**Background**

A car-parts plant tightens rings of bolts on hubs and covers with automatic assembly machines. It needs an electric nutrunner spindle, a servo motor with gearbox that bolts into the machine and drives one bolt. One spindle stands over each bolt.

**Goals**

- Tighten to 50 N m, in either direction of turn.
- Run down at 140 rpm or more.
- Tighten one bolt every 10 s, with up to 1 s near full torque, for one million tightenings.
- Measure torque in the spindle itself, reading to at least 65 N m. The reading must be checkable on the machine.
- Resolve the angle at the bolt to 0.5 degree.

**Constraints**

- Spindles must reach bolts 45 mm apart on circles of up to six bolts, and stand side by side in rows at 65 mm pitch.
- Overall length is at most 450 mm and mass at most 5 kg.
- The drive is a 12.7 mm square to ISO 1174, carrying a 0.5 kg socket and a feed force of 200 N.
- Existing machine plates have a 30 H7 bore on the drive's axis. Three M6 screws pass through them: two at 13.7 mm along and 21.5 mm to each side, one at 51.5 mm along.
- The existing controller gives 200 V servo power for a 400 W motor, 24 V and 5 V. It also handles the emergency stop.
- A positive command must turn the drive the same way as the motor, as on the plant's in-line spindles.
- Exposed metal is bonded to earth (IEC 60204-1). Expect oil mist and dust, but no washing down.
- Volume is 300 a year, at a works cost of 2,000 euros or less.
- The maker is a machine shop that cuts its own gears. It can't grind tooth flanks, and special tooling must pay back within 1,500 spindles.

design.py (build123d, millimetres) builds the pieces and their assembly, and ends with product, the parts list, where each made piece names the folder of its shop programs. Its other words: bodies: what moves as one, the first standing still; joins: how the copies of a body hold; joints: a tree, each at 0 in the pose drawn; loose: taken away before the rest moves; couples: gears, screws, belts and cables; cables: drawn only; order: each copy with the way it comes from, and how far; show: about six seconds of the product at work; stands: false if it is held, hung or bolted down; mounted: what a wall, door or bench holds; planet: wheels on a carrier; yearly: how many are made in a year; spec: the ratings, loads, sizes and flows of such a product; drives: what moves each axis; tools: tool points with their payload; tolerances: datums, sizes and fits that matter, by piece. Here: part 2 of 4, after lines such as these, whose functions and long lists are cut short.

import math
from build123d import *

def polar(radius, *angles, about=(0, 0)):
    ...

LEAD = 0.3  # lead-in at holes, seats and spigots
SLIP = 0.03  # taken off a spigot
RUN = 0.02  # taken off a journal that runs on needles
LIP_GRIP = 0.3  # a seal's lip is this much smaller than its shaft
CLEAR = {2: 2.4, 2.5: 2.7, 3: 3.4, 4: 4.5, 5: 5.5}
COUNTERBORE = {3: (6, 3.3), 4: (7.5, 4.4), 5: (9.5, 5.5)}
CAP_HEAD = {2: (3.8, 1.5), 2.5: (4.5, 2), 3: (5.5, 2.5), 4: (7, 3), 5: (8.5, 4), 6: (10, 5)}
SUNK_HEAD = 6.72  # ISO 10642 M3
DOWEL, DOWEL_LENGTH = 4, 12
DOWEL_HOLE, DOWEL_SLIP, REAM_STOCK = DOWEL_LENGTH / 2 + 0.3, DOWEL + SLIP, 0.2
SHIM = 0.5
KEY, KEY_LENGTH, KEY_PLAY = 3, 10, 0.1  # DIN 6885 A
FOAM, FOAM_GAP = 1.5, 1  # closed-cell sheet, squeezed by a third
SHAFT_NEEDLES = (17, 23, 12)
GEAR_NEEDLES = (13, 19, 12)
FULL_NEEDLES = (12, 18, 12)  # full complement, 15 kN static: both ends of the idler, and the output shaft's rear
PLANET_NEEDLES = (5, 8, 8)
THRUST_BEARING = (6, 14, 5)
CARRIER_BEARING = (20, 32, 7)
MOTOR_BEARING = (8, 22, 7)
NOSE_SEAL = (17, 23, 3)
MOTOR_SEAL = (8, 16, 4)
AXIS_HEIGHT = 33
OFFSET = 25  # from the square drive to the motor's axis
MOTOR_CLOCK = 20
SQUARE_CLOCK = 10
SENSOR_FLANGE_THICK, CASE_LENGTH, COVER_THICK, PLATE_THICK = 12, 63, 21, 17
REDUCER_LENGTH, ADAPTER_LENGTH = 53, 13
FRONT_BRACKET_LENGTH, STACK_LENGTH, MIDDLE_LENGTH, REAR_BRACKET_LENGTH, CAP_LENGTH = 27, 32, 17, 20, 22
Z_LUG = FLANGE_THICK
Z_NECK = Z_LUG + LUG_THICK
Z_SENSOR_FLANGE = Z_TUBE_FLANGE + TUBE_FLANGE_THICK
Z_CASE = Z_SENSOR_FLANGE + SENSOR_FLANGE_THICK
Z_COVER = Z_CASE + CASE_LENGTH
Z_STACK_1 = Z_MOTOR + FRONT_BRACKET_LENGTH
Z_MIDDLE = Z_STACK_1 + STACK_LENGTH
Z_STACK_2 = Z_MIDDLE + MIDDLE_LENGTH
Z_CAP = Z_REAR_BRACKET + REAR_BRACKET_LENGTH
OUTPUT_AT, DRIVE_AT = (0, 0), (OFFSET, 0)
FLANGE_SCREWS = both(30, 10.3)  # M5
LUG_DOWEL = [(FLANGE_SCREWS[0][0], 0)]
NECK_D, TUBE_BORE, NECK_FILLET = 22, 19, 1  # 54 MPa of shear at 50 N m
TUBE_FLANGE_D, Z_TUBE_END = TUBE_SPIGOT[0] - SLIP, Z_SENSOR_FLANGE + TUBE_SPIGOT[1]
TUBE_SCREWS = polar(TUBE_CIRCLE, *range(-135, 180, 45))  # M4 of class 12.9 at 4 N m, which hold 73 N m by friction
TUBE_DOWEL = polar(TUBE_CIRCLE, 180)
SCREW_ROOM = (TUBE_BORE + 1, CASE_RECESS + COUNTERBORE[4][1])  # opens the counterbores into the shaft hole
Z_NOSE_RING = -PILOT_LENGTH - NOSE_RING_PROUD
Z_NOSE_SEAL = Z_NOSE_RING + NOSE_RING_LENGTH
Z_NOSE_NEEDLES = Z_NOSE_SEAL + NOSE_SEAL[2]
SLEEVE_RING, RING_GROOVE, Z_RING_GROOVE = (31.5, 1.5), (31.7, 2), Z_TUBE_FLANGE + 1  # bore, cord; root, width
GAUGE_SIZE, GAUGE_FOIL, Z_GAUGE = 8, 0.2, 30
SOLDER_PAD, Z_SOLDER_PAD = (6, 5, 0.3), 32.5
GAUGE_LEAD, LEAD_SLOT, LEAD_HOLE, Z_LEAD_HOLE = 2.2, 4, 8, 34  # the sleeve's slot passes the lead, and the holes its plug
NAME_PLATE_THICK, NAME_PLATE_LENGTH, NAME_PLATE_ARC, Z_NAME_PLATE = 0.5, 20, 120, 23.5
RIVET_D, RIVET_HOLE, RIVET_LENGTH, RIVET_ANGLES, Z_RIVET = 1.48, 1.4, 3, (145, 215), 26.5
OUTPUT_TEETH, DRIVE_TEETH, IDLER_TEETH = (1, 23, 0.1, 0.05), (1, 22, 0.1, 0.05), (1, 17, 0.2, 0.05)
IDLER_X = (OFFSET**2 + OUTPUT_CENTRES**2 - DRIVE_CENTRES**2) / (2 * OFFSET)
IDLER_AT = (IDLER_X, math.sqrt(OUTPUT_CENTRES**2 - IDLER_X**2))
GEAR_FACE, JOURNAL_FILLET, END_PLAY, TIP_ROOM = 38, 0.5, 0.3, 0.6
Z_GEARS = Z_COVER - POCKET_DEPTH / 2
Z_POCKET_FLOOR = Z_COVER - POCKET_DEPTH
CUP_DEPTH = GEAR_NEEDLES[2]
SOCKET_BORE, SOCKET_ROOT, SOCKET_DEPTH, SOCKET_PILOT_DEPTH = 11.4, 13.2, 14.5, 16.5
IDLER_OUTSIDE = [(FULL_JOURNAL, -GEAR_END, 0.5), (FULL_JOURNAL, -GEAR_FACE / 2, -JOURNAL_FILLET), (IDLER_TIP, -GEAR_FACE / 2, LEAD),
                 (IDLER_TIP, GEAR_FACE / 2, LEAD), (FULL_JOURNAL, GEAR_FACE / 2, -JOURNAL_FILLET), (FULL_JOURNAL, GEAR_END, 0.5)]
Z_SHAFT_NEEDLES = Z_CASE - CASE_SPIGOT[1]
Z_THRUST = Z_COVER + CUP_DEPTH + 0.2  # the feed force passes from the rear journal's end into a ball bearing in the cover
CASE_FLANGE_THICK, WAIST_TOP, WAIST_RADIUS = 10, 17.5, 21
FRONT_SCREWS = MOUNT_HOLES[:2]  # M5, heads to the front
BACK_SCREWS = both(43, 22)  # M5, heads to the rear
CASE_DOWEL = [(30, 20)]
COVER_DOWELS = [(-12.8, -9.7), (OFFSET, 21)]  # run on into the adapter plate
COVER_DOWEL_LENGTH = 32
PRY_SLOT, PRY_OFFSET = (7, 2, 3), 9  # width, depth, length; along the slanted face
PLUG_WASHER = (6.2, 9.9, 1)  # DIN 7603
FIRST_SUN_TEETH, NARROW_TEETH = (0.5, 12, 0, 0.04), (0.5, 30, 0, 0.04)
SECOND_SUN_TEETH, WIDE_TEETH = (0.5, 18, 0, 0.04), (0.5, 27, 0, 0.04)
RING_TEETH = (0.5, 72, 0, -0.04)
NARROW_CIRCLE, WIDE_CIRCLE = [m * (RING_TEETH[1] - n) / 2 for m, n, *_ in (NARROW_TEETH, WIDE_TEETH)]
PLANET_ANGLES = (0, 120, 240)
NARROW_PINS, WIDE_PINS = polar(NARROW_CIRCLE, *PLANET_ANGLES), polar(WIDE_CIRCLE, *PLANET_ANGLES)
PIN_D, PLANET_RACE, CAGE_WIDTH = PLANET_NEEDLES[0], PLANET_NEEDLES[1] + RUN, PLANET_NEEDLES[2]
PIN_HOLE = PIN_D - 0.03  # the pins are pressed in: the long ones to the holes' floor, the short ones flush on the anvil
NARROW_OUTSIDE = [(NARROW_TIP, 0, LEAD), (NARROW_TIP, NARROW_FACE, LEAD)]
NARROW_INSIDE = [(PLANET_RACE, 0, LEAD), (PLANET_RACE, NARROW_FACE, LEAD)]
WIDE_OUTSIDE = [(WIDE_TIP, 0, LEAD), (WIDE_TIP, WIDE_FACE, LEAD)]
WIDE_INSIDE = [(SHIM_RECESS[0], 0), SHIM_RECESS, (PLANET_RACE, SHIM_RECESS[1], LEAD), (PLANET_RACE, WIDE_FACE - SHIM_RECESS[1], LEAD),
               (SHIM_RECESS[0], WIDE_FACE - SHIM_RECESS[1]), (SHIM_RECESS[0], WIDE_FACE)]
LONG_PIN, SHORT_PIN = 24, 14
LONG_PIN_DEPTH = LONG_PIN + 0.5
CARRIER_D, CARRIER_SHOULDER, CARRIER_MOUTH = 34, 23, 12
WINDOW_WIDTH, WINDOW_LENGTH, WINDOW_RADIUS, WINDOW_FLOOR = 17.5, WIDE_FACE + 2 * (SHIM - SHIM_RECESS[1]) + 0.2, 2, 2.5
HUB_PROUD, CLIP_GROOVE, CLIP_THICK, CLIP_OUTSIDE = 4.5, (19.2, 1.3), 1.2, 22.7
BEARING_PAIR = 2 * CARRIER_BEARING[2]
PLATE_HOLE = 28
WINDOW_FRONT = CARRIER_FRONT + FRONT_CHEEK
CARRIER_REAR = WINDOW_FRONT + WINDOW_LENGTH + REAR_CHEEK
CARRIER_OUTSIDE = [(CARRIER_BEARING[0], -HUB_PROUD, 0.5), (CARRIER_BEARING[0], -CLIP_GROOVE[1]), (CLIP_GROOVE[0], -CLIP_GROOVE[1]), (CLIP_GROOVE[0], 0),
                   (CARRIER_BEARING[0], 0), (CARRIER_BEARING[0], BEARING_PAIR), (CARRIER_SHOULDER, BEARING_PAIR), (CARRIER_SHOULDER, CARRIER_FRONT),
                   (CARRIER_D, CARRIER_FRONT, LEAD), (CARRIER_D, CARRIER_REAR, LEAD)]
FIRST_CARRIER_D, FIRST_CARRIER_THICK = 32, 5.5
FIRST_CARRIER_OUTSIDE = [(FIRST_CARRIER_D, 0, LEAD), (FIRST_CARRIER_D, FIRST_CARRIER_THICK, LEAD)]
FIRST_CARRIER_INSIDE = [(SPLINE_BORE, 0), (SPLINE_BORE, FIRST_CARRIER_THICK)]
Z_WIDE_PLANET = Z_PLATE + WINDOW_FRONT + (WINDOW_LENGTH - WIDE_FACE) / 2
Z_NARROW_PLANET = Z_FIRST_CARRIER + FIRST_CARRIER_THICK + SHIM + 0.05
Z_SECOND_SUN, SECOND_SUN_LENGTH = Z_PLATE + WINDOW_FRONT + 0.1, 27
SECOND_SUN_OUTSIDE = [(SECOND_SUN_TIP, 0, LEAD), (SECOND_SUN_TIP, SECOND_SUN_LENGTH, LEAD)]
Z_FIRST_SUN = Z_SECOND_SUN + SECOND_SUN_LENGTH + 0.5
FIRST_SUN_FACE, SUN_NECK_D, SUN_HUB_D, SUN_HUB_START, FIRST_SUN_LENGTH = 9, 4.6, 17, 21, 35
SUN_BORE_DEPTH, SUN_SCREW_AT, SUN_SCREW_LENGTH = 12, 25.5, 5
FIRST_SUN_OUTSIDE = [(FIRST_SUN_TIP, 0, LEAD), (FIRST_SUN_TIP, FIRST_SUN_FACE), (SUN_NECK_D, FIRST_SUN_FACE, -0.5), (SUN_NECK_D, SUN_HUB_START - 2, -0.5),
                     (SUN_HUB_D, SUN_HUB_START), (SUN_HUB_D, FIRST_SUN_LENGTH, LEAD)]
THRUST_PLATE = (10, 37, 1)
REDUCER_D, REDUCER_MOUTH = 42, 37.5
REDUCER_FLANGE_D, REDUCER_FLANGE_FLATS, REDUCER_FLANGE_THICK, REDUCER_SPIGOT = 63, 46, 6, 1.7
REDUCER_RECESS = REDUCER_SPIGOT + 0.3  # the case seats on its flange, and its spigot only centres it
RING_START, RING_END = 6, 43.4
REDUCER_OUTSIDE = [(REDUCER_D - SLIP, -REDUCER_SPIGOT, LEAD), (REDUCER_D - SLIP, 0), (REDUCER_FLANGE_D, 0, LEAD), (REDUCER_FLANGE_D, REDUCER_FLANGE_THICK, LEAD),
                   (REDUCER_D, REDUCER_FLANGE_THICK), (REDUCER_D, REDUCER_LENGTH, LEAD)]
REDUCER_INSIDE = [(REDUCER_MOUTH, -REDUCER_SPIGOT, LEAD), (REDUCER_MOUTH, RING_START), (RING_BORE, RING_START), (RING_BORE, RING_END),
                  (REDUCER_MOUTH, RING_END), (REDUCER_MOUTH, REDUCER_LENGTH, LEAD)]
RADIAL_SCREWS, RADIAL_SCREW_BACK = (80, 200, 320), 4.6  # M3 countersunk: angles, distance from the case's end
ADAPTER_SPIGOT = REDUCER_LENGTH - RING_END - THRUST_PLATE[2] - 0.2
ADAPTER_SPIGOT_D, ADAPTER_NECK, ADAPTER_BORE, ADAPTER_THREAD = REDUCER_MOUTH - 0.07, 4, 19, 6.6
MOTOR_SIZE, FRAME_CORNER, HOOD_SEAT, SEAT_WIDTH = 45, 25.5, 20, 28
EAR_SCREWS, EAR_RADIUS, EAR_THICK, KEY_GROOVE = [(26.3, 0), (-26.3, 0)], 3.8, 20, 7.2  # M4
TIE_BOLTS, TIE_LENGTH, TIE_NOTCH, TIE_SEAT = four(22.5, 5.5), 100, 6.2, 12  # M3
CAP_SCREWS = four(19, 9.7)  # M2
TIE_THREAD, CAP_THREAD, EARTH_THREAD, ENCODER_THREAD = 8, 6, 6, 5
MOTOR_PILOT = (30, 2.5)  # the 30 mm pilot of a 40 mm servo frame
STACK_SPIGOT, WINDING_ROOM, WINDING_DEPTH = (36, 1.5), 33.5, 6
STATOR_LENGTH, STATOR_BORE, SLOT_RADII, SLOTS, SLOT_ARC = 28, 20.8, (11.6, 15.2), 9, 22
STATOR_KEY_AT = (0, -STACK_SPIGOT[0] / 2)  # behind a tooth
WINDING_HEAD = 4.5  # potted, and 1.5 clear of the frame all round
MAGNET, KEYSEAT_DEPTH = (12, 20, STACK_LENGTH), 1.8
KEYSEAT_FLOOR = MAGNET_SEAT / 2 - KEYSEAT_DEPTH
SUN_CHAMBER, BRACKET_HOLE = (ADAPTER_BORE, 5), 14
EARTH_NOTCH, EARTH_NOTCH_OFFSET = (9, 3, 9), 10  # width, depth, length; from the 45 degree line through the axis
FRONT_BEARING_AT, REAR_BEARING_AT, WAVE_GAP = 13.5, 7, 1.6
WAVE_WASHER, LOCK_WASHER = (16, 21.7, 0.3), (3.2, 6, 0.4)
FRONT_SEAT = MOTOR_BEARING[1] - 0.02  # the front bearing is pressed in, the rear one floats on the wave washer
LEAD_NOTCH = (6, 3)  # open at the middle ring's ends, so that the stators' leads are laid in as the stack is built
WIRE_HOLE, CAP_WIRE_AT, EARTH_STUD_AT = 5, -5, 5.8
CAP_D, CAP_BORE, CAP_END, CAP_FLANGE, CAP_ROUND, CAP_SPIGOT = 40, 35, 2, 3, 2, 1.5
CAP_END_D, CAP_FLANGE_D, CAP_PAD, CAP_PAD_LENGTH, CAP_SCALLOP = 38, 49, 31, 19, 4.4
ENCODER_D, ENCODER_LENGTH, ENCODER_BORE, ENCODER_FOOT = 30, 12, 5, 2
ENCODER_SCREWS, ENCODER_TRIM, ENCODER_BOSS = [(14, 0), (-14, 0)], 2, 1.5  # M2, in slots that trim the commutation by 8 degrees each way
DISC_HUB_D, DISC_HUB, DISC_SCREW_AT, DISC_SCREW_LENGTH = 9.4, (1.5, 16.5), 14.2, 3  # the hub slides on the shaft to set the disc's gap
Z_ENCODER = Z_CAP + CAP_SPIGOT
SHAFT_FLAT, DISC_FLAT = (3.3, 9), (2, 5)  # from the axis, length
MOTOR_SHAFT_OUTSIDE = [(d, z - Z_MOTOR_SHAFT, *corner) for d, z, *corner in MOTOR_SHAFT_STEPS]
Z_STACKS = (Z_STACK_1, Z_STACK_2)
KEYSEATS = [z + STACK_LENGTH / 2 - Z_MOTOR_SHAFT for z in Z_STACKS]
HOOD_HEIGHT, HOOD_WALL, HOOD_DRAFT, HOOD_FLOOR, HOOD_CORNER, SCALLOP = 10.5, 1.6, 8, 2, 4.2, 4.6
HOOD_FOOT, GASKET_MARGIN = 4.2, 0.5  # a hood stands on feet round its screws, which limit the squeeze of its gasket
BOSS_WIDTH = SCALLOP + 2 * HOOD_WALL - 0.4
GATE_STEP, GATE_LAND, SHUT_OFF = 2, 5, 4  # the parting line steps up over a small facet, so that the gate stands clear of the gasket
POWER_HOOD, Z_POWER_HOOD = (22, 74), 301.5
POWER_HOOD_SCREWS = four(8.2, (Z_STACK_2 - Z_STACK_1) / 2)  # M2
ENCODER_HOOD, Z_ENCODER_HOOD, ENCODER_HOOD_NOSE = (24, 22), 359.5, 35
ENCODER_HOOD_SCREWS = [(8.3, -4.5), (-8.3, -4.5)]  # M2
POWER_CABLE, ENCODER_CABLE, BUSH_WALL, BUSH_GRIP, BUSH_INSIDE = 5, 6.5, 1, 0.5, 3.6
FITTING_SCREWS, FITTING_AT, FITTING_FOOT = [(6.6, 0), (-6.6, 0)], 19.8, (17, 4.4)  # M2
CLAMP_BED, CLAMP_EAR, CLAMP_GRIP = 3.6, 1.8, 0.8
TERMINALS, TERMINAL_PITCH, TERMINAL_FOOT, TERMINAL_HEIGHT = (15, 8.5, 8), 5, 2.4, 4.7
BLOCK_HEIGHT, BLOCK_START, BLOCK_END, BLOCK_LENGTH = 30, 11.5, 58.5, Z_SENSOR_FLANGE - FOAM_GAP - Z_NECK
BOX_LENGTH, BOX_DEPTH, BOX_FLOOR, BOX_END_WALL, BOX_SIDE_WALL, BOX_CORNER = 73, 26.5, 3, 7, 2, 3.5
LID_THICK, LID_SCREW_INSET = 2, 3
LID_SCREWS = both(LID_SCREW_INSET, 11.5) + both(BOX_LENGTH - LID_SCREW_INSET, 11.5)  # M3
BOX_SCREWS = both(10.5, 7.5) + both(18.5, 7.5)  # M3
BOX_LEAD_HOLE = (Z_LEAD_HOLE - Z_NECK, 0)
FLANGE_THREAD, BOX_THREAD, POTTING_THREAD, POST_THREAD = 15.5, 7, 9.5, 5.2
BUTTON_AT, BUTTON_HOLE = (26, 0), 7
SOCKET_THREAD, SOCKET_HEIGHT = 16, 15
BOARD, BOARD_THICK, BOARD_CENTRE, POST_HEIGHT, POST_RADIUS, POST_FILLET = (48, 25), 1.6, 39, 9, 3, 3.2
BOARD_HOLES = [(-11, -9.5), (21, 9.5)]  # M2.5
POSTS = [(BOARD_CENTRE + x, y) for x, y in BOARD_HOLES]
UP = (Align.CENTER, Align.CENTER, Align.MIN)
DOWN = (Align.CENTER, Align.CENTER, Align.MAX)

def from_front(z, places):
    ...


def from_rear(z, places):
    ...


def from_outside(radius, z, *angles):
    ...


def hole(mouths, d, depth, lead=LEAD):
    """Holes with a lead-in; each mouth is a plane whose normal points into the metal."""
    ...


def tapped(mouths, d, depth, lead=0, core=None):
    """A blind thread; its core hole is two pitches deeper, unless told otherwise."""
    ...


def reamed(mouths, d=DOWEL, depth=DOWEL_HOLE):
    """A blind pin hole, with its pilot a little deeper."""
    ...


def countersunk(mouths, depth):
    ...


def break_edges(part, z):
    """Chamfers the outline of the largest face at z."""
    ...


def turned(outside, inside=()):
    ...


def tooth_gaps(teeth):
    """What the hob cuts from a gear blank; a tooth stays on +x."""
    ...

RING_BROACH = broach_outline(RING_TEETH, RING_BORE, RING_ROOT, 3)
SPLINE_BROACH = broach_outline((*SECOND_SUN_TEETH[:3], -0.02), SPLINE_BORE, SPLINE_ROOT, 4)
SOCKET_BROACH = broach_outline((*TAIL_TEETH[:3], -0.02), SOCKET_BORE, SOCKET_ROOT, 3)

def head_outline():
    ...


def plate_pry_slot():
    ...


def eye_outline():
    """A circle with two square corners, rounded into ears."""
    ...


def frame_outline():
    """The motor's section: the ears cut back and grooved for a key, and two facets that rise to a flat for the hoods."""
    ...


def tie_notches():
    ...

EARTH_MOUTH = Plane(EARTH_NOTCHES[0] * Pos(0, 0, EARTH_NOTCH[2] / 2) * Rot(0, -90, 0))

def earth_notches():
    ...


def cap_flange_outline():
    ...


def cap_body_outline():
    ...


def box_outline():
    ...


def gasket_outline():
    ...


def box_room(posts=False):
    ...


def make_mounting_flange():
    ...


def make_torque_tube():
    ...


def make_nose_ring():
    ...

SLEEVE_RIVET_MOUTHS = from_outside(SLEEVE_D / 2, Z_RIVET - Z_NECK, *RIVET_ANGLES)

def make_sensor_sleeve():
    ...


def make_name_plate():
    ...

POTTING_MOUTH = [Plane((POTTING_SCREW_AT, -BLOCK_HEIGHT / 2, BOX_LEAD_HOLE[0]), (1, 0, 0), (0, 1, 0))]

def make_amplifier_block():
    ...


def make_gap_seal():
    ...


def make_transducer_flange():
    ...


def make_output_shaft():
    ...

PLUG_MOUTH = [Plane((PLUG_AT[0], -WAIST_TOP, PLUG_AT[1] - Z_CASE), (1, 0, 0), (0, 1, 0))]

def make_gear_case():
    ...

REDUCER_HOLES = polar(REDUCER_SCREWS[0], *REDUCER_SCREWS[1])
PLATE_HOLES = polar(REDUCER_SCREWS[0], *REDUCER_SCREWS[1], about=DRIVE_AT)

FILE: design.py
def make_idler_gear():
    with BuildPart() as gear:
        revolve(turned(IDLER_OUTSIDE), Axis.Z)
        extrude(tooth_gaps(IDLER_TEETH), GEAR_FACE / 2, both=True, mode=Mode.SUBTRACT)
    return gear.part


def make_adapter_plate():
    with BuildPart() as plate:
        extrude(head_outline(), PLATE_THICK)
        break_edges(plate, 0)
        break_edges(plate, PLATE_THICK)
        hole(from_front(0, [DRIVE_AT]), CARRIER_BEARING[1], BEARING_PAIR + 0.1)
        hole(from_front(0, [DRIVE_AT]), PLATE_HOLE, PLATE_THICK, 0)
        reamed(from_front(0, COVER_DOWELS), DOWEL_SLIP)
        extrude(plate_pry_slot(), PRY_SLOT[2], mode=Mode.SUBTRACT)
        hole(from_front(0, PLATE_HOLES), CLEAR[5], PLATE_THICK, 0)
        hole(from_rear(PLATE_THICK, [DRIVE_AT]), REDUCER_D, REDUCER_RECESS)
    return plate.part


# ================================================================ planetary reducer
RADIAL_MOUTHS = from_outside(REDUCER_D / 2, REDUCER_LENGTH - RADIAL_SCREW_BACK, *RADIAL_SCREWS)


def make_reducer_case():
    with BuildPart() as case:
        revolve(turned(REDUCER_OUTSIDE, REDUCER_INSIDE), Axis.Z)
        Box(2 * REDUCER_FLANGE_D, REDUCER_FLANGE_FLATS, 3 * REDUCER_LENGTH, mode=Mode.INTERSECT)
        with BuildSketch(Plane.XY.offset(RING_START)):
            Polygon(*RING_BROACH, align=None)
        extrude(amount=RING_END - RING_START, mode=Mode.SUBTRACT)
        hole(from_front(0, REDUCER_HOLES), CLEAR[5], REDUCER_FLANGE_THICK, 0)
        countersunk(RADIAL_MOUTHS, 3)
    return case.part


WINDOW_PLANES = from_outside(WINDOW_FLOOR, WINDOW_FRONT + WINDOW_LENGTH / 2, *PLANET_ANGLES)


def make_output_carrier():
    with BuildPart() as carrier:
        revolve(turned(CARRIER_OUTSIDE), Axis.Z)
        hole(from_front(-HUB_PROUD, [OUTPUT_AT]), SOCKET_BORE, SOCKET_PILOT_DEPTH, 1)
        with BuildSketch(Plane.XY.offset(-HUB_PROUD)):
            Polygon(*SOCKET_BROACH, align=None)
        extrude(amount=SOCKET_DEPTH, mode=Mode.SUBTRACT)
        hole(from_rear(CARRIER_REAR, [OUTPUT_AT]), CARRIER_MOUTH, CARRIER_REAR - WINDOW_FRONT)
        with BuildSketch(*WINDOW_PLANES):
            RectangleRounded(WINDOW_LENGTH, WINDOW_WIDTH, WINDOW_RADIUS)
        extrude(amount=-CARRIER_D / 2, mode=Mode.SUBTRACT)
        reamed(from_rear(CARRIER_REAR, WIDE_PINS), PIN_HOLE, LONG_PIN_DEPTH)
    return carrier.part


def make_first_carrier():
    with BuildPart() as carrier:
        revolve(turned(FIRST_CARRIER_OUTSIDE, FIRST_CARRIER_INSIDE), Axis.Z)
        with BuildSketch():
            Polygon(*SPLINE_BROACH, align=None)
        extrude(amount=FIRST_CARRIER_THICK, mode=Mode.SUBTRACT)
        hole(from_rear(FIRST_CARRIER_THICK, NARROW_PINS), PIN_HOLE, FIRST_CARRIER_THICK)
    return carrier.part


def planet(outside, inside, teeth):
    with BuildPart() as gear:
        revolve(turned(outside, inside), Axis.Z)
        extrude(tooth_gaps(teeth), outside[-1][1], mode=Mode.SUBTRACT)
    return gear.part


def make_wide_planet():
    return planet(WIDE_OUTSIDE, WIDE_INSIDE, WIDE_TEETH)


def make_narrow_planet():
    return planet(NARROW_OUTSIDE, NARROW_INSIDE, NARROW_TEETH)


def make_second_sun():
    with BuildPart() as sun:
        revolve(turned(SECOND_SUN_OUTSIDE), Axis.Z)
        extrude(tooth_gaps(SECOND_SUN_TEETH), SECOND_SUN_LENGTH, mode=Mode.SUBTRACT)
    return sun.part


SUN_SCREW_MOUTH = from_outside(SUN_HUB_D / 2, SUN_SCREW_AT, 0)


def make_first_sun():
    with BuildPart() as sun:
        revolve(turned(FIRST_SUN_OUTSIDE), Axis.Z)
        extrude(tooth_gaps(FIRST_SUN_TEETH), FIRST_SUN_FACE + 1, mode=Mode.SUBTRACT)
        hole(from_rear(FIRST_SUN_LENGTH, [OUTPUT_AT]), MOTOR_BEARING[0], SUN_BORE_DEPTH)
        hole(SUN_SCREW_MOUTH, 4, SUN_HUB_D / 2, 0)
    return sun.part


def make_thrust_plate():
    return ring(*THRUST_PLATE)


ADAPTER_MOUTHS = from_outside(ADAPTER_SPIGOT_D / 2, -RADIAL_SCREW_BACK, *[a + MOTOR_CLOCK for a in RADIAL_SCREWS])


def make_motor_adapter():
    with BuildPart() as adapter:
        extrude(Pos(0, 0, ADAPTER_NECK) * eye_outline(), ADAPTER_LENGTH - ADAPTER_NECK)
        Cylinder(MOTOR_SIZE / 2, ADAPTER_NECK, align=UP)
        Cylinder(ADAPTER_SPIGOT_D / 2, ADAPTER_SPIGOT, align=DOWN)
        break_edges(adapter, -ADAPTER_SPIGOT)
        break_edges(adapter, ADAPTER_LENGTH)
        hole(from_front(-ADAPTER_SPIGOT, [OUTPUT_AT]), ADAPTER_BORE, ADAPTER_SPIGOT + ADAPTER_LENGTH, 0)
        hole(from_rear(ADAPTER_LENGTH, [OUTPUT_AT]), MOTOR_PILOT[0], MOTOR_PILOT[1] + 0.5)
        hole(from_rear(ADAPTER_LENGTH, EAR_SCREWS), CLEAR[4], ADAPTER_LENGTH - ADAPTER_NECK, 0)
        tapped(ADAPTER_MOUTHS, 3, ADAPTER_THREAD)
    return adapter.part


# ================================================================ motor
def stack_spigot(z, align):
    with Locations((0, 0, z)):
        Cylinder((STACK_SPIGOT[0] - SLIP) / 2, STACK_SPIGOT[1], align=align)


def make_front_bracket():
    length = FRONT_BRACKET_LENGTH
    with BuildPart() as bracket:
        extrude(eye_outline(), EAR_THICK)
        break_edges(bracket, 0)
        extrude(Pos(0, 0, EAR_THICK) * frame_outline(), length - EAR_THICK)
        Cylinder((MOTOR_PILOT[0] - SLIP) / 2, MOTOR_PILOT[1], align=DOWN)
        stack_spigot(length, UP)
        break_edges(bracket, -MOTOR_PILOT[1])
        break_edges(bracket, length + STACK_SPIGOT[1])
        hole(from_rear(length + STACK_SPIGOT[1], [OUTPUT_AT]), WINDING_ROOM, STACK_SPIGOT[1] + WINDING_DEPTH, 0)
        hole(from_rear(length - WINDING_DEPTH, [OUTPUT_AT]), FRONT_SEAT, length - WINDING_DEPTH - FRONT_BEARING_AT)
        hole(from_front(-MOTOR_PILOT[1], [OUTPUT_AT]), SUN_CHAMBER[0], MOTOR_PILOT[1] + SUN_CHAMBER[1], 0)
        hole(from_front(SUN_CHAMBER[1], [OUTPUT_AT]), *MOTOR_SEAL[1:])
        hole(from_front(0, [OUTPUT_AT]), BRACKET_HOLE, length, 0)
        hole(from_front(0, EAR_SCREWS), 4, EAR_THICK, 0)
        tapped(from_rear(length, TIE_BOLTS), 3, TIE_THREAD)
        extrude(earth_notches(), EARTH_NOTCH[2], mode=Mode.SUBTRACT)
        tapped([EARTH_MOUTH], 3, EARTH_THREAD)
    return bracket.part


def on_seat(places, z):
    """Mouths on the hoods' flat; the places are a hood's, whose middle lies at z."""
    return [Plane((x, HOOD_SEAT, z - y), (1, 0, 0), (0, -1, 0)) for x, y in places]


HOUSING_MOUTHS = on_seat([p for p in POWER_HOOD_SCREWS if p[1] > 0], Z_POWER_HOOD - Z_STACK_1) + on_seat(FITTING_SCREWS, FITTING_AT)
SEAT_THREAD = 5.5  # through the wall under the flat
EARTH_STUD_MOUTH = on_seat([(EARTH_STUD_AT, 0)], MIDDLE_LENGTH / 2)


def make_stator_housing():
    with BuildPart() as housing:
        extrude(frame_outline(), STACK_LENGTH)
        hole(from_front(0, [OUTPUT_AT]) + from_rear(STACK_LENGTH, [OUTPUT_AT]), STACK_SPIGOT[0], STACK_LENGTH)
        with Locations(STATOR_KEY_AT):
            Box(KEY, KEY + 2 * KEY_PLAY, STACK_LENGTH, align=UP, mode=Mode.SUBTRACT)
        hole(from_front(0, TIE_BOLTS), CLEAR[3], STACK_LENGTH, 0)
        hole(HOUSING_MOUTHS, 2, SEAT_THREAD, 0)
    return housing.part


def make_middle_ring():
    with BuildPart() as middle:
        extrude(frame_outline(), MIDDLE_LENGTH)
        stack_spigot(0, DOWN)
        stack_spigot(MIDDLE_LENGTH, UP)
        break_edges(middle, -STACK_SPIGOT[1])
        break_edges(middle, MIDDLE_LENGTH + STACK_SPIGOT[1])
        hole(from_front(-STACK_SPIGOT[1], [OUTPUT_AT]), WINDING_ROOM, MIDDLE_LENGTH + 2 * STACK_SPIGOT[1], 0)
        hole(from_front(0, TIE_BOLTS), CLEAR[3], MIDDLE_LENGTH, 0)
        with Locations((0, HOOD_SEAT, 0), (0, HOOD_SEAT, MIDDLE_LENGTH)):
            Box(LEAD_NOTCH[0], HOOD_SEAT, 2 * LEAD_NOTCH[1], mode=Mode.SUBTRACT)
        hole(EARTH_STUD_MOUTH, 3, 6, 0)
    return middle.part


def make_rear_bracket():
    length = REAR_BRACKET_LENGTH
    with BuildPart() as bracket:
        extrude(frame_outline(), length)
        stack_spigot(0, DOWN)
        with Locations((0, 0, length)):
            Cylinder((CAP_BORE - SLIP) / 2, CAP_SPIGOT, align=UP)
        break_edges(bracket, -STACK_SPIGOT[1])
        break_edges(bracket, length + CAP_SPIGOT)
        hole(from_front(-STACK_SPIGOT[1], [OUTPUT_AT]), WINDING_ROOM, STACK_SPIGOT[1] + WINDING_DEPTH, 0)
        hole(from_front(WINDING_DEPTH, [OUTPUT_AT]), MOTOR_BEARING[1], REAR_BEARING_AT + MOTOR_BEARING[2] + WAVE_GAP - WINDING_DEPTH)
        hole(from_front(0, [OUTPUT_AT]), BRACKET_HOLE, length + CAP_SPIGOT, 0)
        hole(from_front(0, TIE_BOLTS), CLEAR[3], length, 0)
        extrude(Pos(0, 0, TIE_SEAT) * tie_notches(), length, mode=Mode.SUBTRACT)
        tapped(from_rear(length, CAP_SCREWS), 2, CAP_THREAD)
        tapped(from_rear(length + CAP_SPIGOT, ENCODER_SCREWS), 2, ENCODER_THREAD)
    return bracket.part


CAP_HOOD_MOUTHS = on_seat(ENCODER_HOOD_SCREWS, Z_ENCODER_HOOD - Z_CAP)
CAP_WIRE_MOUTH = on_seat([(0, CAP_WIRE_AT)], Z_ENCODER_HOOD - Z_CAP)


def make_encoder_cap():
    with BuildPart() as cap:
        Cylinder(CAP_END_D / 2, CAP_LENGTH, align=UP)
        fillet(cap.edges().sort_by(Axis.Z)[-1], CAP_ROUND)
        extrude(cap_flange_outline(), CAP_FLANGE)
        extrude(cap_body_outline(), CAP_PAD_LENGTH)
        hole(from_front(0, [OUTPUT_AT]), CAP_BORE, CAP_LENGTH - CAP_END)
        hole(from_front(0, CAP_SCREWS), CLEAR[2], CAP_FLANGE, 0)
        hole(CAP_HOOD_MOUTHS, 2, 6, 0)
        hole(CAP_WIRE_MOUTH, WIRE_HOLE, 4, 0)
    return cap.part


def make_motor_shaft():
    with BuildPart() as shaft:
        revolve(turned(MOTOR_SHAFT_OUTSIDE), Axis.Z)
        with Locations((SHAFT_FLAT[0], 0, 0)):
            Box(MAGNET[0], MAGNET[0], SHAFT_FLAT[1], align=(Align.MIN, Align.CENTER, Align.MIN), mode=Mode.SUBTRACT)
        with Locations((DISC_FLAT[0], 0, MOTOR_SHAFT_OUTSIDE[-1][1])):
            Box(MAGNET[0], MAGNET[0], DISC_FLAT[1], align=(Align.MIN, Align.CENTER, Align.MAX), mode=Mode.SUBTRACT)
        with BuildSketch(Plane.YZ.offset(KEYSEAT_FLOOR)):
            with Locations(*[(0, z) for z in KEYSEATS]):
                SlotOverall(KEY_LENGTH, KEY, rotation=90)
        extrude(amount=KEY, mode=Mode.SUBTRACT)
    return shaft.part


# ---------------------------------------------------------------- hoods
def power_hood_plan():
    with BuildSketch() as plan:
        RectangleRounded(*POWER_HOOD, HOOD_CORNER)
    return plan.sketch


def encoder_hood_corners():
    x, y = ENCODER_HOOD[0] / 2, ENCODER_HOOD[1] / 2
    return [(-x, -y), (x, -y), (x, y - x * math.tan(math.radians(ENCODER_HOOD_NOSE))), (0, y), (-x / 2, y), (-x, y / 4)]


def encoder_hood_plan():
    with BuildSketch() as plan:
        Polygon(*encoder_hood_corners(), align=None)
        fillet(plan.vertices(), HOOD_CORNER)
    return plan.sketch


# where a cable leaves its hood, y pointing outward
POWER_EXIT = Pos(0, POWER_HOOD[1] / 2)
ENCODER_EXIT = Pos((Vector(encoder_hood_corners()[2]) + Vector(encoder_hood_corners()[3])) / 2) * Rot(0, 0, -ENCODER_HOOD_NOSE)
# where its gate lies, y pointing outward
POWER_GATE = Pos(POWER_HOOD[0] / 2, 0) * Rot(0, 0, -90)
ENCODER_GATE = Pos(0, -ENCODER_HOOD[1] / 2) * Rot(0, 0, 180)


def cable_height(cable):
    """Above the hood's rim."""
    return cable / 2 + BUSH_WALL + 0.2


def arch(cable, more=0):
    """Section of a cable bush, standing on the gasket and facing along y."""
    width = cable + 2 * BUSH_WALL + 2 * more
    with BuildSketch(Plane.XZ) as section:
        with Locations((0, cable_height(cable))):
            Circle(width / 2)
        Trapezoid(width + 0.4, cable_height(cable), 87.5, align=(Align.CENTER, Align.MIN))
    return section.sketch


def scallops(screws, width):
    with BuildSketch() as slots:
        with Locations(*[(x + math.copysign(width, x), y) for x, y in screws]):
            SlotCenterToCenter(2 * width, width)
    return slots.sketch


def parting_step(length):
    """The core's step under the gate; its top meets the drafted wall."""
    with BuildPart() as step:
        with BuildSketch(Plane.XY.offset(GATE_STEP)):
            with Locations((0, -GATE_STEP * math.tan(math.radians(HOOD_DRAFT)))):
                Rectangle(GATE_LAND, length, align=(Align.CENTER, Align.MIN))
        extrude(amount=-GATE_STEP, taper=-SHUT_OFF)
    return step.part


def hood_outside(plan, screws, gate):
    with BuildPart() as outside:
        extrude(plan, HOOD_HEIGHT, taper=HOOD_DRAFT)
        fillet(outside.edges().group_by(Axis.Z)[-1], HOOD_WALL)
        extrude(Pos(0, 0, HOOD_FLOOR) * scallops(screws, SCALLOP), HOOD_HEIGHT, taper=-1, mode=Mode.SUBTRACT)
        add(gate * parting_step(HOOD_WALL), mode=Mode.SUBTRACT)
        with Locations(*screws):
            Cylinder(HOOD_FOOT / 2, FOAM_GAP, align=DOWN)
    return outside.part


def hood_hollow(plan, screws, cable, way_out):
    with BuildSketch() as floor:
        add(plan)
        offset(amount=-HOOD_WALL)
    with BuildPart() as hollow:
        extrude(floor.sketch, HOOD_HEIGHT - HOOD_WALL, taper=HOOD_DRAFT)
        fillet(hollow.edges().group_by(Axis.Z)[-1], HOOD_WALL / 2)
        extrude(scallops(screws, BOSS_WIDTH), HOOD_HEIGHT, taper=-1, mode=Mode.SUBTRACT)
        extrude(way_out * arch(cable), 2 * HOOD_WALL, both=True)
        with Locations(*[(x, y, -FOAM_GAP) for x, y in screws]):
            Cylinder(CLEAR[2] / 2, FOAM_GAP + HOOD_FLOOR, align=UP)
    return hollow.part


def hood(plan, screws, cable, way_out, gate):
    with BuildPart() as shell:
        add(hood_outside(plan, screws, gate))
        add(hood_hollow(plan, screws, cable, way_out), mode=Mode.SUBTRACT)
    return shell.part


def make_power_hood():
    return hood(power_hood_plan(), POWER_HOOD_SCREWS, POWER_CABLE, POWER_EXIT, POWER_GATE)


def make_encoder_hood():
    return hood(encoder_hood_plan(), ENCODER_HOOD_SCREWS, ENCODER_CABLE, ENCODER_EXIT, ENCODER_GATE)


def hood_gasket_outline(plan, screws):
    with BuildSketch() as opening:
        add(plan)
        offset(amount=-HOOD_WALL)
        add(scallops(screws, BOSS_WIDTH), mode=Mode.SUBTRACT)
    with BuildSketch() as outline:
        add(plan)
        offset(amount=GASKET_MARGIN)
        add(opening.sketch, mode=Mode.SUBTRACT)
        with Locations(*screws):
            Circle(HOOD_FOOT / 2, mode=Mode.SUBTRACT)
    return outline.sketch


def make_power_hood_gasket():
    with BuildPart() as gasket:
        extrude(hood_gasket_outline(power_hood_plan(), POWER_HOOD_SCREWS), FOAM)
    return gasket.part


def make_encoder_hood_gasket():
    with BuildPart() as gasket:
        extrude(hood_gasket_outline(encoder_hood_plan(), ENCODER_HOOD_SCREWS), FOAM)
    return gasket.part


# ================================================================ amplifier box
SOCKET_MOUTH = [Plane((BOX_LENGTH, 0, SOCKET_HEIGHT), (0, 0, 1), (-1, 0, 0))]


def make_amplifier_box():
    with BuildPart() as box:
        extrude(box_outline(), BOX_DEPTH)
        extrude(Pos(0, 0, BOX_DEPTH) * gasket_outline(), -FOAM_GAP, mode=Mode.SUBTRACT)
        extrude(Pos(0, 0, POST_HEIGHT) * box_room(), BOX_DEPTH, mode=Mode.SUBTRACT)
        extrude(Pos(0, 0, BOX_FLOOR) * box_room(posts=True), BOX_DEPTH, mode=Mode.SUBTRACT)
        tapped(from_rear(BOX_DEPTH, LID_SCREWS), 3, BOX_THREAD)
        tapped(from_rear(POST_HEIGHT, POSTS), 2.5, POST_THREAD)
        hole(from_front(0, BOX_SCREWS), CLEAR[3], BOX_FLOOR, 0)
        hole(from_front(0, [BOX_LEAD_HOLE]), LEAD_HOLE, BOX_FLOOR)
        hole(SOCKET_MOUTH, SOCKET_THREAD, BOX_END_WALL + 3, 0)
    return box.part


def lid_outline():
    with BuildSketch() as outline:
        add(box_outline())
        fillet(outline.vertices(), 1)
        with Locations(*LID_SCREWS):
            Circle(CLEAR[3] / 2, mode=Mode.SUBTRACT)
    return outline.sketch


def make_box_lid():
    with BuildPart() as lid:
        extrude(lid_outline(), LID_THICK)
        hole(from_front(0, [BUTTON_AT]), BUTTON_HOLE + 0.2, LID_THICK, 0)
    return lid.part


def make_lid_gasket():
    with BuildPart() as gasket:
        extrude(gasket_outline(), FOAM)
        extrude(box_room(), FOAM, mode=Mode.SUBTRACT)
    return gasket.part


def make_amplifier_board():
    with BuildPart() as board:
        Box(*BOARD, BOARD_THICK, align=UP)
        hole(from_front(0, BOARD_HOLES), CLEAR[2.5], BOARD_THICK, 0)
    return board.part


# ================================================================ bought parts
def ring(bore, outside, width, edge=0):
    with BuildPart() as part:
        revolve(turned([(outside, 0, edge), (outside, width, edge)], [(bore, 0, edge), (bore, width, edge)]), Axis.Z)
    return part.part

def ball_bearing(bore, outside, width, parting):
    """Inner and outer ring; the row of balls is drawn as a bead on the inner one."""
    race = lambda d: [(d, 0), (d, width / 2 - 1.5), (d + 1.2, width / 2 - 0.6), (d + 1.2, width / 2 + 0.6), (d, width / 2 + 1.5), (d, width)]
    with BuildPart() as inner:
        revolve(turned(race(parting), [(bore, 0, LEAD), (bore, width, LEAD)]), Axis.Z)
    with BuildPart() as outer:
        revolve(turned([(outside, 0, LEAD), (outside, width, LEAD)], race(parting + 0.2)), Axis.Z)
    return inner.part, outer.part


def key_socket(top, across, depth):
    with BuildSketch(Plane.XY.offset(top)) as socket:
        RegularPolygon(across / 2, 6, major_radius=False)
    extrude(socket.sketch, -depth, mode=Mode.SUBTRACT)


def cap_screw(d, length):
    head, key = CAP_HEAD[d]
    with BuildPart() as screw:
        revolve(turned([(d, -length, 0.1 * d), (d, 0), (head, 0), (head, d, 0.09 * d)]), Axis.Z)
        key_socket(d, key, 0.55 * d)
    return screw.part


def button_screw(length):
    with BuildPart() as screw:
        revolve(turned([(3, -length, 0.35), (3, 0), (5.7, 0), (5.7, 0.3), (4.8, 1.3, -1.5), (2.6, 1.65)]), Axis.Z)
        key_socket(1.65, 2, 1.1)
    return screw.part


def sunk_screw(length):
    with BuildPart() as screw:
        revolve(turned([(3, -length, 0.3), (3, (3 - SUNK_HEAD) / 2), (SUNK_HEAD, 0)]), Axis.Z)
        key_socket(0, 2, 1.3)
    return screw.part


def pan_screw(d, length):
    head, height = {2: (4, 1.6), 2.5: (5, 2.1), 3: (5.6, 2.4)}[d]
    with BuildPart() as screw:
        revolve(turned([(d, -length, 0.12 * d), (d, 0), (head, 0), (head, height, -0.5 * height)]), Axis.Z)
        with Locations((0, 0, height), Location((0, 0, height), 90)):
            Box(0.55 * head, 0.13 * head, 0.55 * height, align=DOWN, mode=Mode.SUBTRACT)
    return screw.part


def set_screw(d, length):
    with BuildPart() as screw:
        revolve(turned([(d, -length, 0.12 * d), (d, 0)]), Axis.Z)
        key_socket(0, d / 2, 0.4 * d)
    return screw.part


def dowel(d, length):
    with BuildPart() as pin:
        revolve(turned([(d, 0, 0.1 * d), (d, length, 0.1 * d)]), Axis.Z)
    return pin.part


def drive_rivet():
    with BuildPart() as rivet:
        revolve(turned([(RIVET_D, -RIVET_LENGTH, 0.2), (RIVET_D, 0), (2.6, 0), (2.6, 0.9, -0.8)]), Axis.Z)
    return rivet.part


def lip_seal(bore, outside, width):
    with BuildPart() as seal:
        revolve(turned([(outside, 0), (outside, width, LEAD)],
                       [(bore + 1.5, 0), (bore - LIP_GRIP, 0.6 * width), (bore + 1, 0.8 * width), (bore + 2.6, 1), (outside - 2, 1), (outside - 2, width)]), Axis.Z)
    return seal.part


def make_circlip():
    with BuildPart() as clip:
        with BuildSketch():
            Circle(CLIP_OUTSIDE / 2)
            Circle(CLIP_GROOVE[0] / 2, mode=Mode.SUBTRACT)
            Rectangle(CLIP_OUTSIDE, 2, align=(Align.MAX, Align.CENTER), mode=Mode.SUBTRACT)
        extrude(amount=CLIP_THICK)
    return clip.part


def make_wave_washer():
    """Two waves, pressed to the gap behind the bearing."""
    bore, outside, thick = WAVE_WASHER
    with BuildPart() as washer:
        with BuildSketch(Plane.XZ):
            with BuildLine():
                under = ThreePointArc((-outside / 2 - 0.1, -0.03), (0, WAVE_GAP - thick), (outside / 2 + 0.1, -0.03))
                over = ThreePointArc(*[under @ t + Vector(0, thick) for t in (0, 0.5, 1)])
                Line(under @ 0, over @ 0)
                Line(under @ 1, over @ 1)
            make_face()
        extrude(amount=outside, both=True)
        add(ring(bore, outside, 2 * WAVE_GAP).moved(Pos(0, 0, -WAVE_GAP / 2)), mode=Mode.INTERSECT)
    return washer.part


def make_strain_gauge():
    """One foil with two grids at +45 and -45 degrees to the axis."""
    with BuildPart() as gauge:
        with BuildSketch(Plane.YZ):
            Rectangle(GAUGE_SIZE, GAUGE_SIZE)
        extrude(amount=NECK_D)
        Cylinder(NECK_D / 2 + GAUGE_FOIL, GAUGE_SIZE, mode=Mode.INTERSECT)
        with BuildPart() as grids:
            with BuildSketch(Plane.YZ):
                with Locations(Location((-2, 0), 45), Location((2, 0), -45)):
                    Rectangle(3.4, 1.6)
            extrude(amount=NECK_D)
            Cylinder(NECK_D / 2 + 2 * GAUGE_FOIL, GAUGE_SIZE, mode=Mode.INTERSECT)
        Cylinder(NECK_D / 2, GAUGE_SIZE, mode=Mode.SUBTRACT)
    return gauge.part


def make_solder_pad():
    width, length, thick = SOLDER_PAD
    with BuildPart() as pad:
        Box(NECK_D, width, length, align=(Align.MIN, Align.CENTER, Align.CENTER))
        Cylinder(NECK_D / 2 + thick, length, mode=Mode.INTERSECT)
        Cylinder(NECK_D / 2, length, mode=Mode.SUBTRACT)
    return pad.part


def make_o_ring():
    with BuildPart() as o_ring:
        Torus(sum(SLEEVE_RING) / 2, SLEEVE_RING[1] / 2)
    return o_ring.part


def make_key():
    """It lies along z, and stands on x = 0."""
    with BuildPart() as key:
        with BuildSketch(Plane.YZ):
            SlotOverall(KEY_LENGTH, KEY, rotation=90)
        extrude(amount=KEY)
    return key.part


def stator_slots(play):
    inner, outer = SLOT_RADII[0] + play, SLOT_RADII[1] - play
    with BuildSketch() as slots:
        with PolarLocations(0, SLOTS, 90):
            Polygon(*polar(inner, SLOT_ARC / 2, -SLOT_ARC / 2), *polar(outer, -SLOT_ARC / 2, SLOT_ARC / 2), align=None)
    return slots.sketch


def make_stator():
    with BuildPart() as stator:
        add(ring(STATOR_BORE, STACK_SPIGOT[0] - SLIP, STATOR_LENGTH, LEAD))
        extrude(stator_slots(0), STATOR_LENGTH, mode=Mode.SUBTRACT)
        with Locations(STATOR_KEY_AT):
            Box(KEY, KEY + 2 * KEY_PLAY, STATOR_LENGTH, align=UP, mode=Mode.SUBTRACT)
    return stator.part


def make_winding():
    with BuildPart() as winding:
        extrude(stator_slots(0.1), STATOR_LENGTH)
        with Locations((0, 0, -WINDING_HEAD), (0, 0, STATOR_LENGTH)):
            add(ring(2 * SLOT_RADII[0] - 0.6, 2 * SLOT_RADII[1], WINDING_HEAD))
    return winding.part


def make_magnet():
    """Magnets on a steel hub; its keyway lies under the middle of a pole."""
    with BuildPart() as magnet:
        add(ring(*MAGNET, LEAD))
        Box(KEYSEAT_FLOOR + KEY + KEY_PLAY, KEY, MAGNET[2], align=(Align.MIN, Align.CENTER, Align.MIN), mode=Mode.SUBTRACT)
    return magnet.part


def make_encoder():
    with BuildPart() as body:
        Cylinder(ENCODER_D / 2 + 2, ENCODER_FOOT, align=UP)
        Cylinder(ENCODER_D / 2, ENCODER_LENGTH, align=UP)
        Cylinder((BRACKET_HOLE - SLIP) / 2, ENCODER_BOSS, align=DOWN)
        for z, width in ((ENCODER_FOOT, 4.6), (0, CLEAR[2])):
            with BuildSketch(Plane.XY.offset(z)):
                with Locations(*ENCODER_SCREWS):
                    SlotCenterToCenter(2 * ENCODER_TRIM, width, rotation=90)
            extrude(amount=ENCODER_LENGTH, mode=Mode.SUBTRACT)
        hole(from_front(-ENCODER_BOSS, [OUTPUT_AT]), 10, ENCODER_BOSS + ENCODER_LENGTH, 0)
        hole(from_front(5, [OUTPUT_AT]), 21, 2, 0)
    return body.part


DISC_SCREW_MOUTH = from_outside(DISC_HUB_D / 2, DISC_SCREW_AT, 0)


def make_encoder_disc():
    front, rear = DISC_HUB
    with BuildPart() as disc:
        revolve(turned([(DISC_HUB_D, front), (DISC_HUB_D, 5.6), (20, 5.6), (20, 6.4), (DISC_HUB_D, 6.4), (DISC_HUB_D, rear)],
                       [(ENCODER_BORE, front, LEAD), (ENCODER_BORE, rear)]), Axis.Z)
        hole(DISC_SCREW_MOUTH, 3, DISC_HUB_D / 2, 0)
    return disc.part


def cable_bush(cable):
    """Squeezed between hood and gasket, with a collar on each side of the hood's wall."""
    height = cable_height(cable)
    with BuildPart() as bush:
        extrude(Pos(0, -BUSH_INSIDE) * arch(cable, 0.1), BUSH_INSIDE + 2, dir=(0, 1, 0))
        for y, thick in ((0.1, 1.9), (-BUSH_INSIDE, 1.2)):
            with Locations((0, y)):
                Box(cable + 4 * BUSH_WALL, thick, height, align=(Align.CENTER, Align.MIN, Align.MIN))
        hole([Plane((0, 3, height), (1, 0, 0), (0, -1, 0))], cable - BUSH_GRIP, 8, 0)
    return bush.part


def grommet(hole_d, bore):
    with BuildPart() as part:
        revolve(turned([(hole_d + 0.3, -BOX_FLOOR, LEAD), (hole_d + 0.3, 0), (hole_d + 1.6, 0), (hole_d + 1.6, 0.8, LEAD)], [(bore, -BOX_FLOOR), (bore, 0.8, LEAD)]), Axis.Z)
    return part.part


def make_slot_grommet():
    width, length = LEAD_NOTCH
    with BuildPart() as part:
        Box(width + 0.2, length + 0.2, 3, align=DOWN)
        Box(width + 2, length + 2, 0.8, align=UP)
        with BuildSketch():
            SlotOverall(4, 1.3)
        extrude(amount=3, both=True, mode=Mode.SUBTRACT)
    return part.part


POWER_HEIGHT = FOAM_GAP + cable_height(POWER_CABLE)  # of the power lead above the flat


def cord_clamp():
    """Bed and saddle; shut, they squeeze the jacket."""
    bore, length = POWER_CABLE - CLAMP_GRIP, FITTING_FOOT[1]
    with BuildPart() as bed:
        Box(*FITTING_FOOT, CLAMP_BED, align=UP)
        with Locations(Location((0, 0, POWER_HEIGHT), (90, 0, 0))):
            Cylinder(bore / 2, length, mode=Mode.SUBTRACT)
        hole(from_front(0, FITTING_SCREWS), CLEAR[2], CLAMP_BED, 0)
    with BuildPart() as saddle:
        with BuildSketch(Plane.XZ):
            with Locations((0, POWER_HEIGHT)):
                Circle(bore / 2 + CLAMP_EAR)
            with Locations((0, CLAMP_BED)):
                Rectangle(FITTING_FOOT[0], CLAMP_EAR, align=(Align.CENTER, Align.MIN))
                Rectangle(FITTING_FOOT[0], FITTING_FOOT[0], align=(Align.CENTER, Align.MIN), mode=Mode.INTERSECT)
            SlotCenterToCenter(2 * POWER_HEIGHT, bore, rotation=90, mode=Mode.SUBTRACT)
        extrude(amount=length / 2, both=True)
        hole(from_front(CLAMP_BED, FITTING_SCREWS), CLEAR[2], CLAMP_EAR, 0)
    return bed.part, saddle.part


TERMINAL_FACE = FITTING_FOOT[1] / 2 + TERMINALS[1]


def make_terminal_block():
    """The wires enter from the front, and the three screws stand in wells in the top."""
    with BuildPart() as block:
        Box(*FITTING_FOOT, TERMINAL_FOOT, align=UP)
        hole(from_front(0, FITTING_SCREWS), CLEAR[2], TERMINAL_FOOT, 0)
        with Locations((0, TERMINAL_FACE - TERMINALS[1] / 2)):
            Box(*TERMINALS, align=UP)
        for x in (-TERMINAL_PITCH, 0, TERMINAL_PITCH):
            hole(from_rear(TERMINALS[2], [(x, TERMINAL_FACE - TERMINALS[1] / 2)]), 3.6, 1, 0)
            with Locations((x, TERMINAL_FACE, TERMINAL_HEIGHT)):
                Box(4, 0.6, 4, mode=Mode.SUBTRACT)
    return block.part


def make_socket():
    with BuildPart() as socket:
        revolve(turned([(SOCKET_THREAD, -BOX_END_WALL, 0.6), (SOCKET_THREAD, 0), (21, 0), (21, 3, 0.5), (18, 3), (18, 6), (19, 6), (19, 13, 0.5)]), Axis.Z)
        with Locations((0, 10.5, 0), (0, -10.5, 0)):
            Box(21, 2, 3, align=UP, mode=Mode.SUBTRACT)
        hole(from_rear(13, [OUTPUT_AT]), 15.5, 9)
        with Locations((0, 0, 4)):
            with PolarLocations(3.5, 4, 45):
                Cylinder(0.5, 6, align=UP)
            with Locations((7.4, 0, 0)):
                Box(1.5, 1.6, 8, align=UP)
        with Locations((0, 0, -BOX_END_WALL)):
            with PolarLocations(3.5, 4, 45):
                Cylinder(0.7, 2, align=DOWN)
    return socket.part


def make_button():
    with BuildPart() as button:
        revolve(turned([(6, -11), (6, -6), (BUTTON_HOLE, -6), (BUTTON_HOLE, 0), (10, 0), (10, 1.2, LEAD), (7.5, 1.2), (7.5, 4.2, -1)]), Axis.Z)
        with Locations((1.5, 0, -11), (-1.5, 0, -11)):
            Box(0.5, 1.5, 2, align=DOWN)
    return button.part


def make_button_nut():
    with BuildPart() as nut:
        with BuildSketch():
            RegularPolygon(5, 6, major_radius=False)
            Circle(BUTTON_HOLE / 2, mode=Mode.SUBTRACT)
        extrude(amount=2)
    return nut.part


def plug(size, columns, rows):
    width, length, height = size
    with BuildPart() as housing:
        Box(width, length, height, align=UP)
        fillet(housing.edges().filter_by(Axis.Y), 1.5)
        chamfer(housing.faces().sort_by(Axis.Y)[0].edges(), 1)
        with Locations((0, length / 4, height)):
            Box(3, length / 2, 1.5, align=UP)
        with BuildSketch(Plane((0, length / 2, height / 2), (1, 0, 0), (0, -1, 0))):
            with GridLocations(4, 4, columns, rows):
                Rectangle(2.6, 2.6)
        extrude(amount=7, mode=Mode.SUBTRACT)
    return housing.part


# ================================================================ placing
HEAD = Location((0, 0, AXIS_HEIGHT), (-90, 0, 0))
REDUCER = HEAD * Pos(*DRIVE_AT)
MOTOR = REDUCER * Rot(0, 0, -MOTOR_CLOCK)
BOX = Location(Plane((BLOCK_END, Z_NECK, AXIS_HEIGHT), (0, 1, 0), (1, 0, 0)))
FLIP = Rot(180, 0, 0)


def at(frame, z, place=OUTPUT_AT, turn=0):
    return frame * Location((*place, z), turn)


def on_flat(z, height=0):
    """A hood's frame: on the motor's flat at that station."""
    return MOTOR * Location((0, HOOD_SEAT + height, z), (-90, 0, 0))


def seated(frame, mouth, sunk=0):
    """A screw whose shank points into that mouth."""
    return frame * Location(mouth) * Pos(0, 0, sunk) * FLIP


def meshed(turn, teeth, bearing, other_teeth):
    """The turn of a gear that lies in that bearing from the first and meshes with it."""
    return bearing + 180 + 180 / other_teeth[1] + (bearing - turn) * teeth[1] / other_teeth[1]


def planet_turn(bearing, teeth):
    return bearing * (1 - RING_TEETH[1] / teeth[1])


def planets(z, circle, carrier_turn, teeth):
    return [at(REDUCER, z, polar(circle, carrier_turn + a)[0], planet_turn(carrier_turn + a, teeth)) for a in PLANET_ANGLES]


IDLER_TURN = meshed(-SQUARE_CLOCK, OUTPUT_TEETH, math.degrees(math.atan2(IDLER_AT[1], IDLER_X)), IDLER_TEETH)
CARRIER_TURN = meshed(IDLER_TURN, IDLER_TEETH, math.degrees(math.atan2(-IDLER_AT[1], OFFSET - IDLER_X)), DRIVE_TEETH)
FIRST_CARRIER_TURN = meshed(planet_turn(CARRIER_TURN, WIDE_TEETH), WIDE_TEETH, CARRIER_TURN + 180, SECOND_SUN_TEETH)
ROTOR_TURN = meshed(planet_turn(FIRST_CARRIER_TURN, NARROW_TEETH), NARROW_TEETH, FIRST_CARRIER_TURN + 180, FIRST_SUN_TEETH)
WIDE_PLANETS = planets(Z_WIDE_PLANET, WIDE_CIRCLE, CARRIER_TURN, WIDE_TEETH)
NARROW_PLANETS = planets(Z_NARROW_PLANET, NARROW_CIRCLE, FIRST_CARRIER_TURN, NARROW_TEETH)
ROTOR = REDUCER * Rot(0, 0, ROTOR_TURN)
FIRST_SUN_PLACE, DISC_PLACE = at(ROTOR, Z_FIRST_SUN), at(ROTOR, Z_ENCODER)
# The rear stator is turned end for end, so that the leads of both come out at the middle ring. White is the phase on the keyed tooth
# and keeps its terminal; the rear stator's red goes to the black core and its black to the red one, so that both fields turn the same way.
STATOR_PLACES = [at(MOTOR, z + STACK_LENGTH / 2) * Rot(0, turn, 0) * Pos(0, 0, -STATOR_LENGTH / 2) for z, turn in zip(Z_STACKS, (0, 180))]
Z_NOTCHES = (Z_MIDDLE + LEAD_NOTCH[1] / 2, Z_STACK_2 - LEAD_NOTCH[1] / 2)
Z_CLAMP, Z_TERMINALS = Z_STACK_1 + FITTING_AT, Z_STACK_2 + FITTING_AT
POWER_HOOD_PLACE, ENCODER_HOOD_PLACE = on_flat(Z_POWER_HOOD, FOAM_GAP), on_flat(Z_ENCODER_HOOD, FOAM_GAP)
CRIMP_PLACE = ENCODER_HOOD_PLACE * ENCODER_EXIT * Location((0, -BUSH_INSIDE, cable_height(ENCODER_CABLE)), (90, 0, 0))
LID_TOP = BOX_DEPTH + LID_THICK
BOARD_PLACE = at(BOX, POST_HEIGHT, (BOARD_CENTRE, 0))

if __name__ == "__main__":
    shaft_needles, gear_needles = ring(*SHAFT_NEEDLES, LEAD), ring(*GEAR_NEEDLES, LEAD)
    full_needles, planet_needles = ring(*FULL_NEEDLES, LEAD), ring(PIN_D + RUN, *PLANET_NEEDLES[1:], 0.2)
    gear_shim, idler_shim, planet_shim, lock_washer = ring(14.05, 20, SHIM), ring(13.05, 19, SHIM), ring(5.1, 10, SHIM), ring(*LOCK_WASHER)
    carrier_inner, carrier_outer = ball_bearing(*CARRIER_BEARING, 23.8)
    motor_inner, motor_outer = ball_bearing(*MOTOR_BEARING, 12.5)
    wide_planet, narrow_planet, stator_housing = make_wide_planet(), make_narrow_planet(), make_stator_housing()
    pin, cover_pin, long_pin, short_pin = dowel(DOWEL, DOWEL_LENGTH), dowel(DOWEL, COVER_DOWEL_LENGTH), dowel(PIN_D, LONG_PIN), dowel(PIN_D, SHORT_PIN)
    m5x30, m5x20, m4x25, m4x10, m3x8 = cap_screw(5, 30), cap_screw(5, 20), cap_screw(4, 25), cap_screw(4, 10), cap_screw(3, 8)
    tie_bolt, m2x8, pan_m2, pan_m25, pan_m3 = cap_screw(3, TIE_LENGTH), cap_screw(2, 8), pan_screw(2, 6), pan_screw(2.5, 6), pan_screw(3, 5)
    sunk, lid_screw, rivet, clamp_screw, terminal_screw = sunk_screw(8), button_screw(8), drive_rivet(), pan_screw(2, 8), pan_screw(2, 5)
    gauge, magnet, stator, winding, key, slot_grommet = make_strain_gauge(), make_magnet(), make_stator(), make_winding(), make_key(), make_slot_grommet()
    clamp_bed, clamp_saddle = cord_clamp()
    gear_ends, cups = (Z_GEARS - GEAR_FACE / 2 - SHIM, Z_GEARS + GEAR_FACE / 2), (Z_POCKET_FLOOR - CUP_DEPTH, Z_COVER)
    assembly = Compound(children=[
        HEAD * make_mounting_flange(),  # Mounting flange-1
        HEAD * make_torque_tube(),  # Torque tube-1
        at(HEAD, Z_NOSE_RING) * make_nose_ring(),  # Nose ring-1
        at(HEAD, Z_NOSE_SEAL) * lip_seal(*NOSE_SEAL),  # Nose seal-1
        *[at(HEAD, z) * shaft_needles for z in (Z_NOSE_NEEDLES, Z_SHAFT_NEEDLES)],  # Shaft needle bearing
        *[at(HEAD, Z_GAUGE, turn=a) * gauge for a in (-90, 90)],  # Strain gauge
        at(HEAD, Z_SOLDER_PAD) * make_solder_pad(),  # Solder terminal-1
        at(HEAD, Z_RING_GROOVE + RING_GROOVE[1] / 2) * make_o_ring(),  # Sleeve O-ring-1
        at(HEAD, Z_NECK) * make_sensor_sleeve(),  # Sensor sleeve-1
        at(HEAD, Z_NAME_PLATE) * make_name_plate(),  # Name plate-1
        *[seated(at(HEAD, Z_NECK), m, -NAME_PLATE_THICK) * rivet for m in SLEEVE_RIVET_MOUTHS],  # Drive rivet
        at(HEAD, Z_NECK) * make_amplifier_block(),  # Amplifier block-1
        at(HEAD, Z_NECK + BLOCK_LENGTH) * make_gap_seal(),  # Gap seal-1
        seated(at(HEAD, Z_NECK), POTTING_MOUTH[0]) * sunk,  # Potting screw-1
        *[at(HEAD, COUNTERBORE[5][1], p) * FLIP * m5x30 for p in FLANGE_SCREWS],  # Flange screw
        at(HEAD, Z_SENSOR_FLANGE) * make_transducer_flange(),  # Transducer flange-1
        *[at(HEAD, Z_CASE - SCREW_ROOM[1], p) * m4x10 for p in TUBE_SCREWS],  # Tube screw, thread lock
        at(HEAD, Z_LUG - DOWEL_LENGTH / 2, LUG_DOWEL[0]) * pin,  # Dowel-1
        at(HEAD, Z_TUBE_END - DOWEL_LENGTH / 2, TUBE_DOWEL[0]) * pin,  # Dowel-2
        at(HEAD, Z_CASE - DOWEL_LENGTH / 2, CASE_DOWEL[0]) * pin,  # Dowel-3
        at(HEAD, 0, turn=-SQUARE_CLOCK) * make_output_shaft(),  # Output shaft-1
        at(HEAD, Z_THRUST) * ring(*THRUST_BEARING, 0.2),  # Thrust bearing-1
        at(HEAD, Z_CASE) * make_gear_case(),  # Gear case-1
        *[at(HEAD, Z_SENSOR_FLANGE, p) * FLIP * m5x20 for p in FRONT_SCREWS],  # Case screw
        *[at(HEAD, Z_CASE + CASE_FLANGE_THICK, p) * m5x20 for p in BACK_SCREWS],  # Case screw
        seated(at(HEAD, Z_CASE), PLUG_MOUTH[0]) * ring(*PLUG_WASHER),  # Sealing washer-1
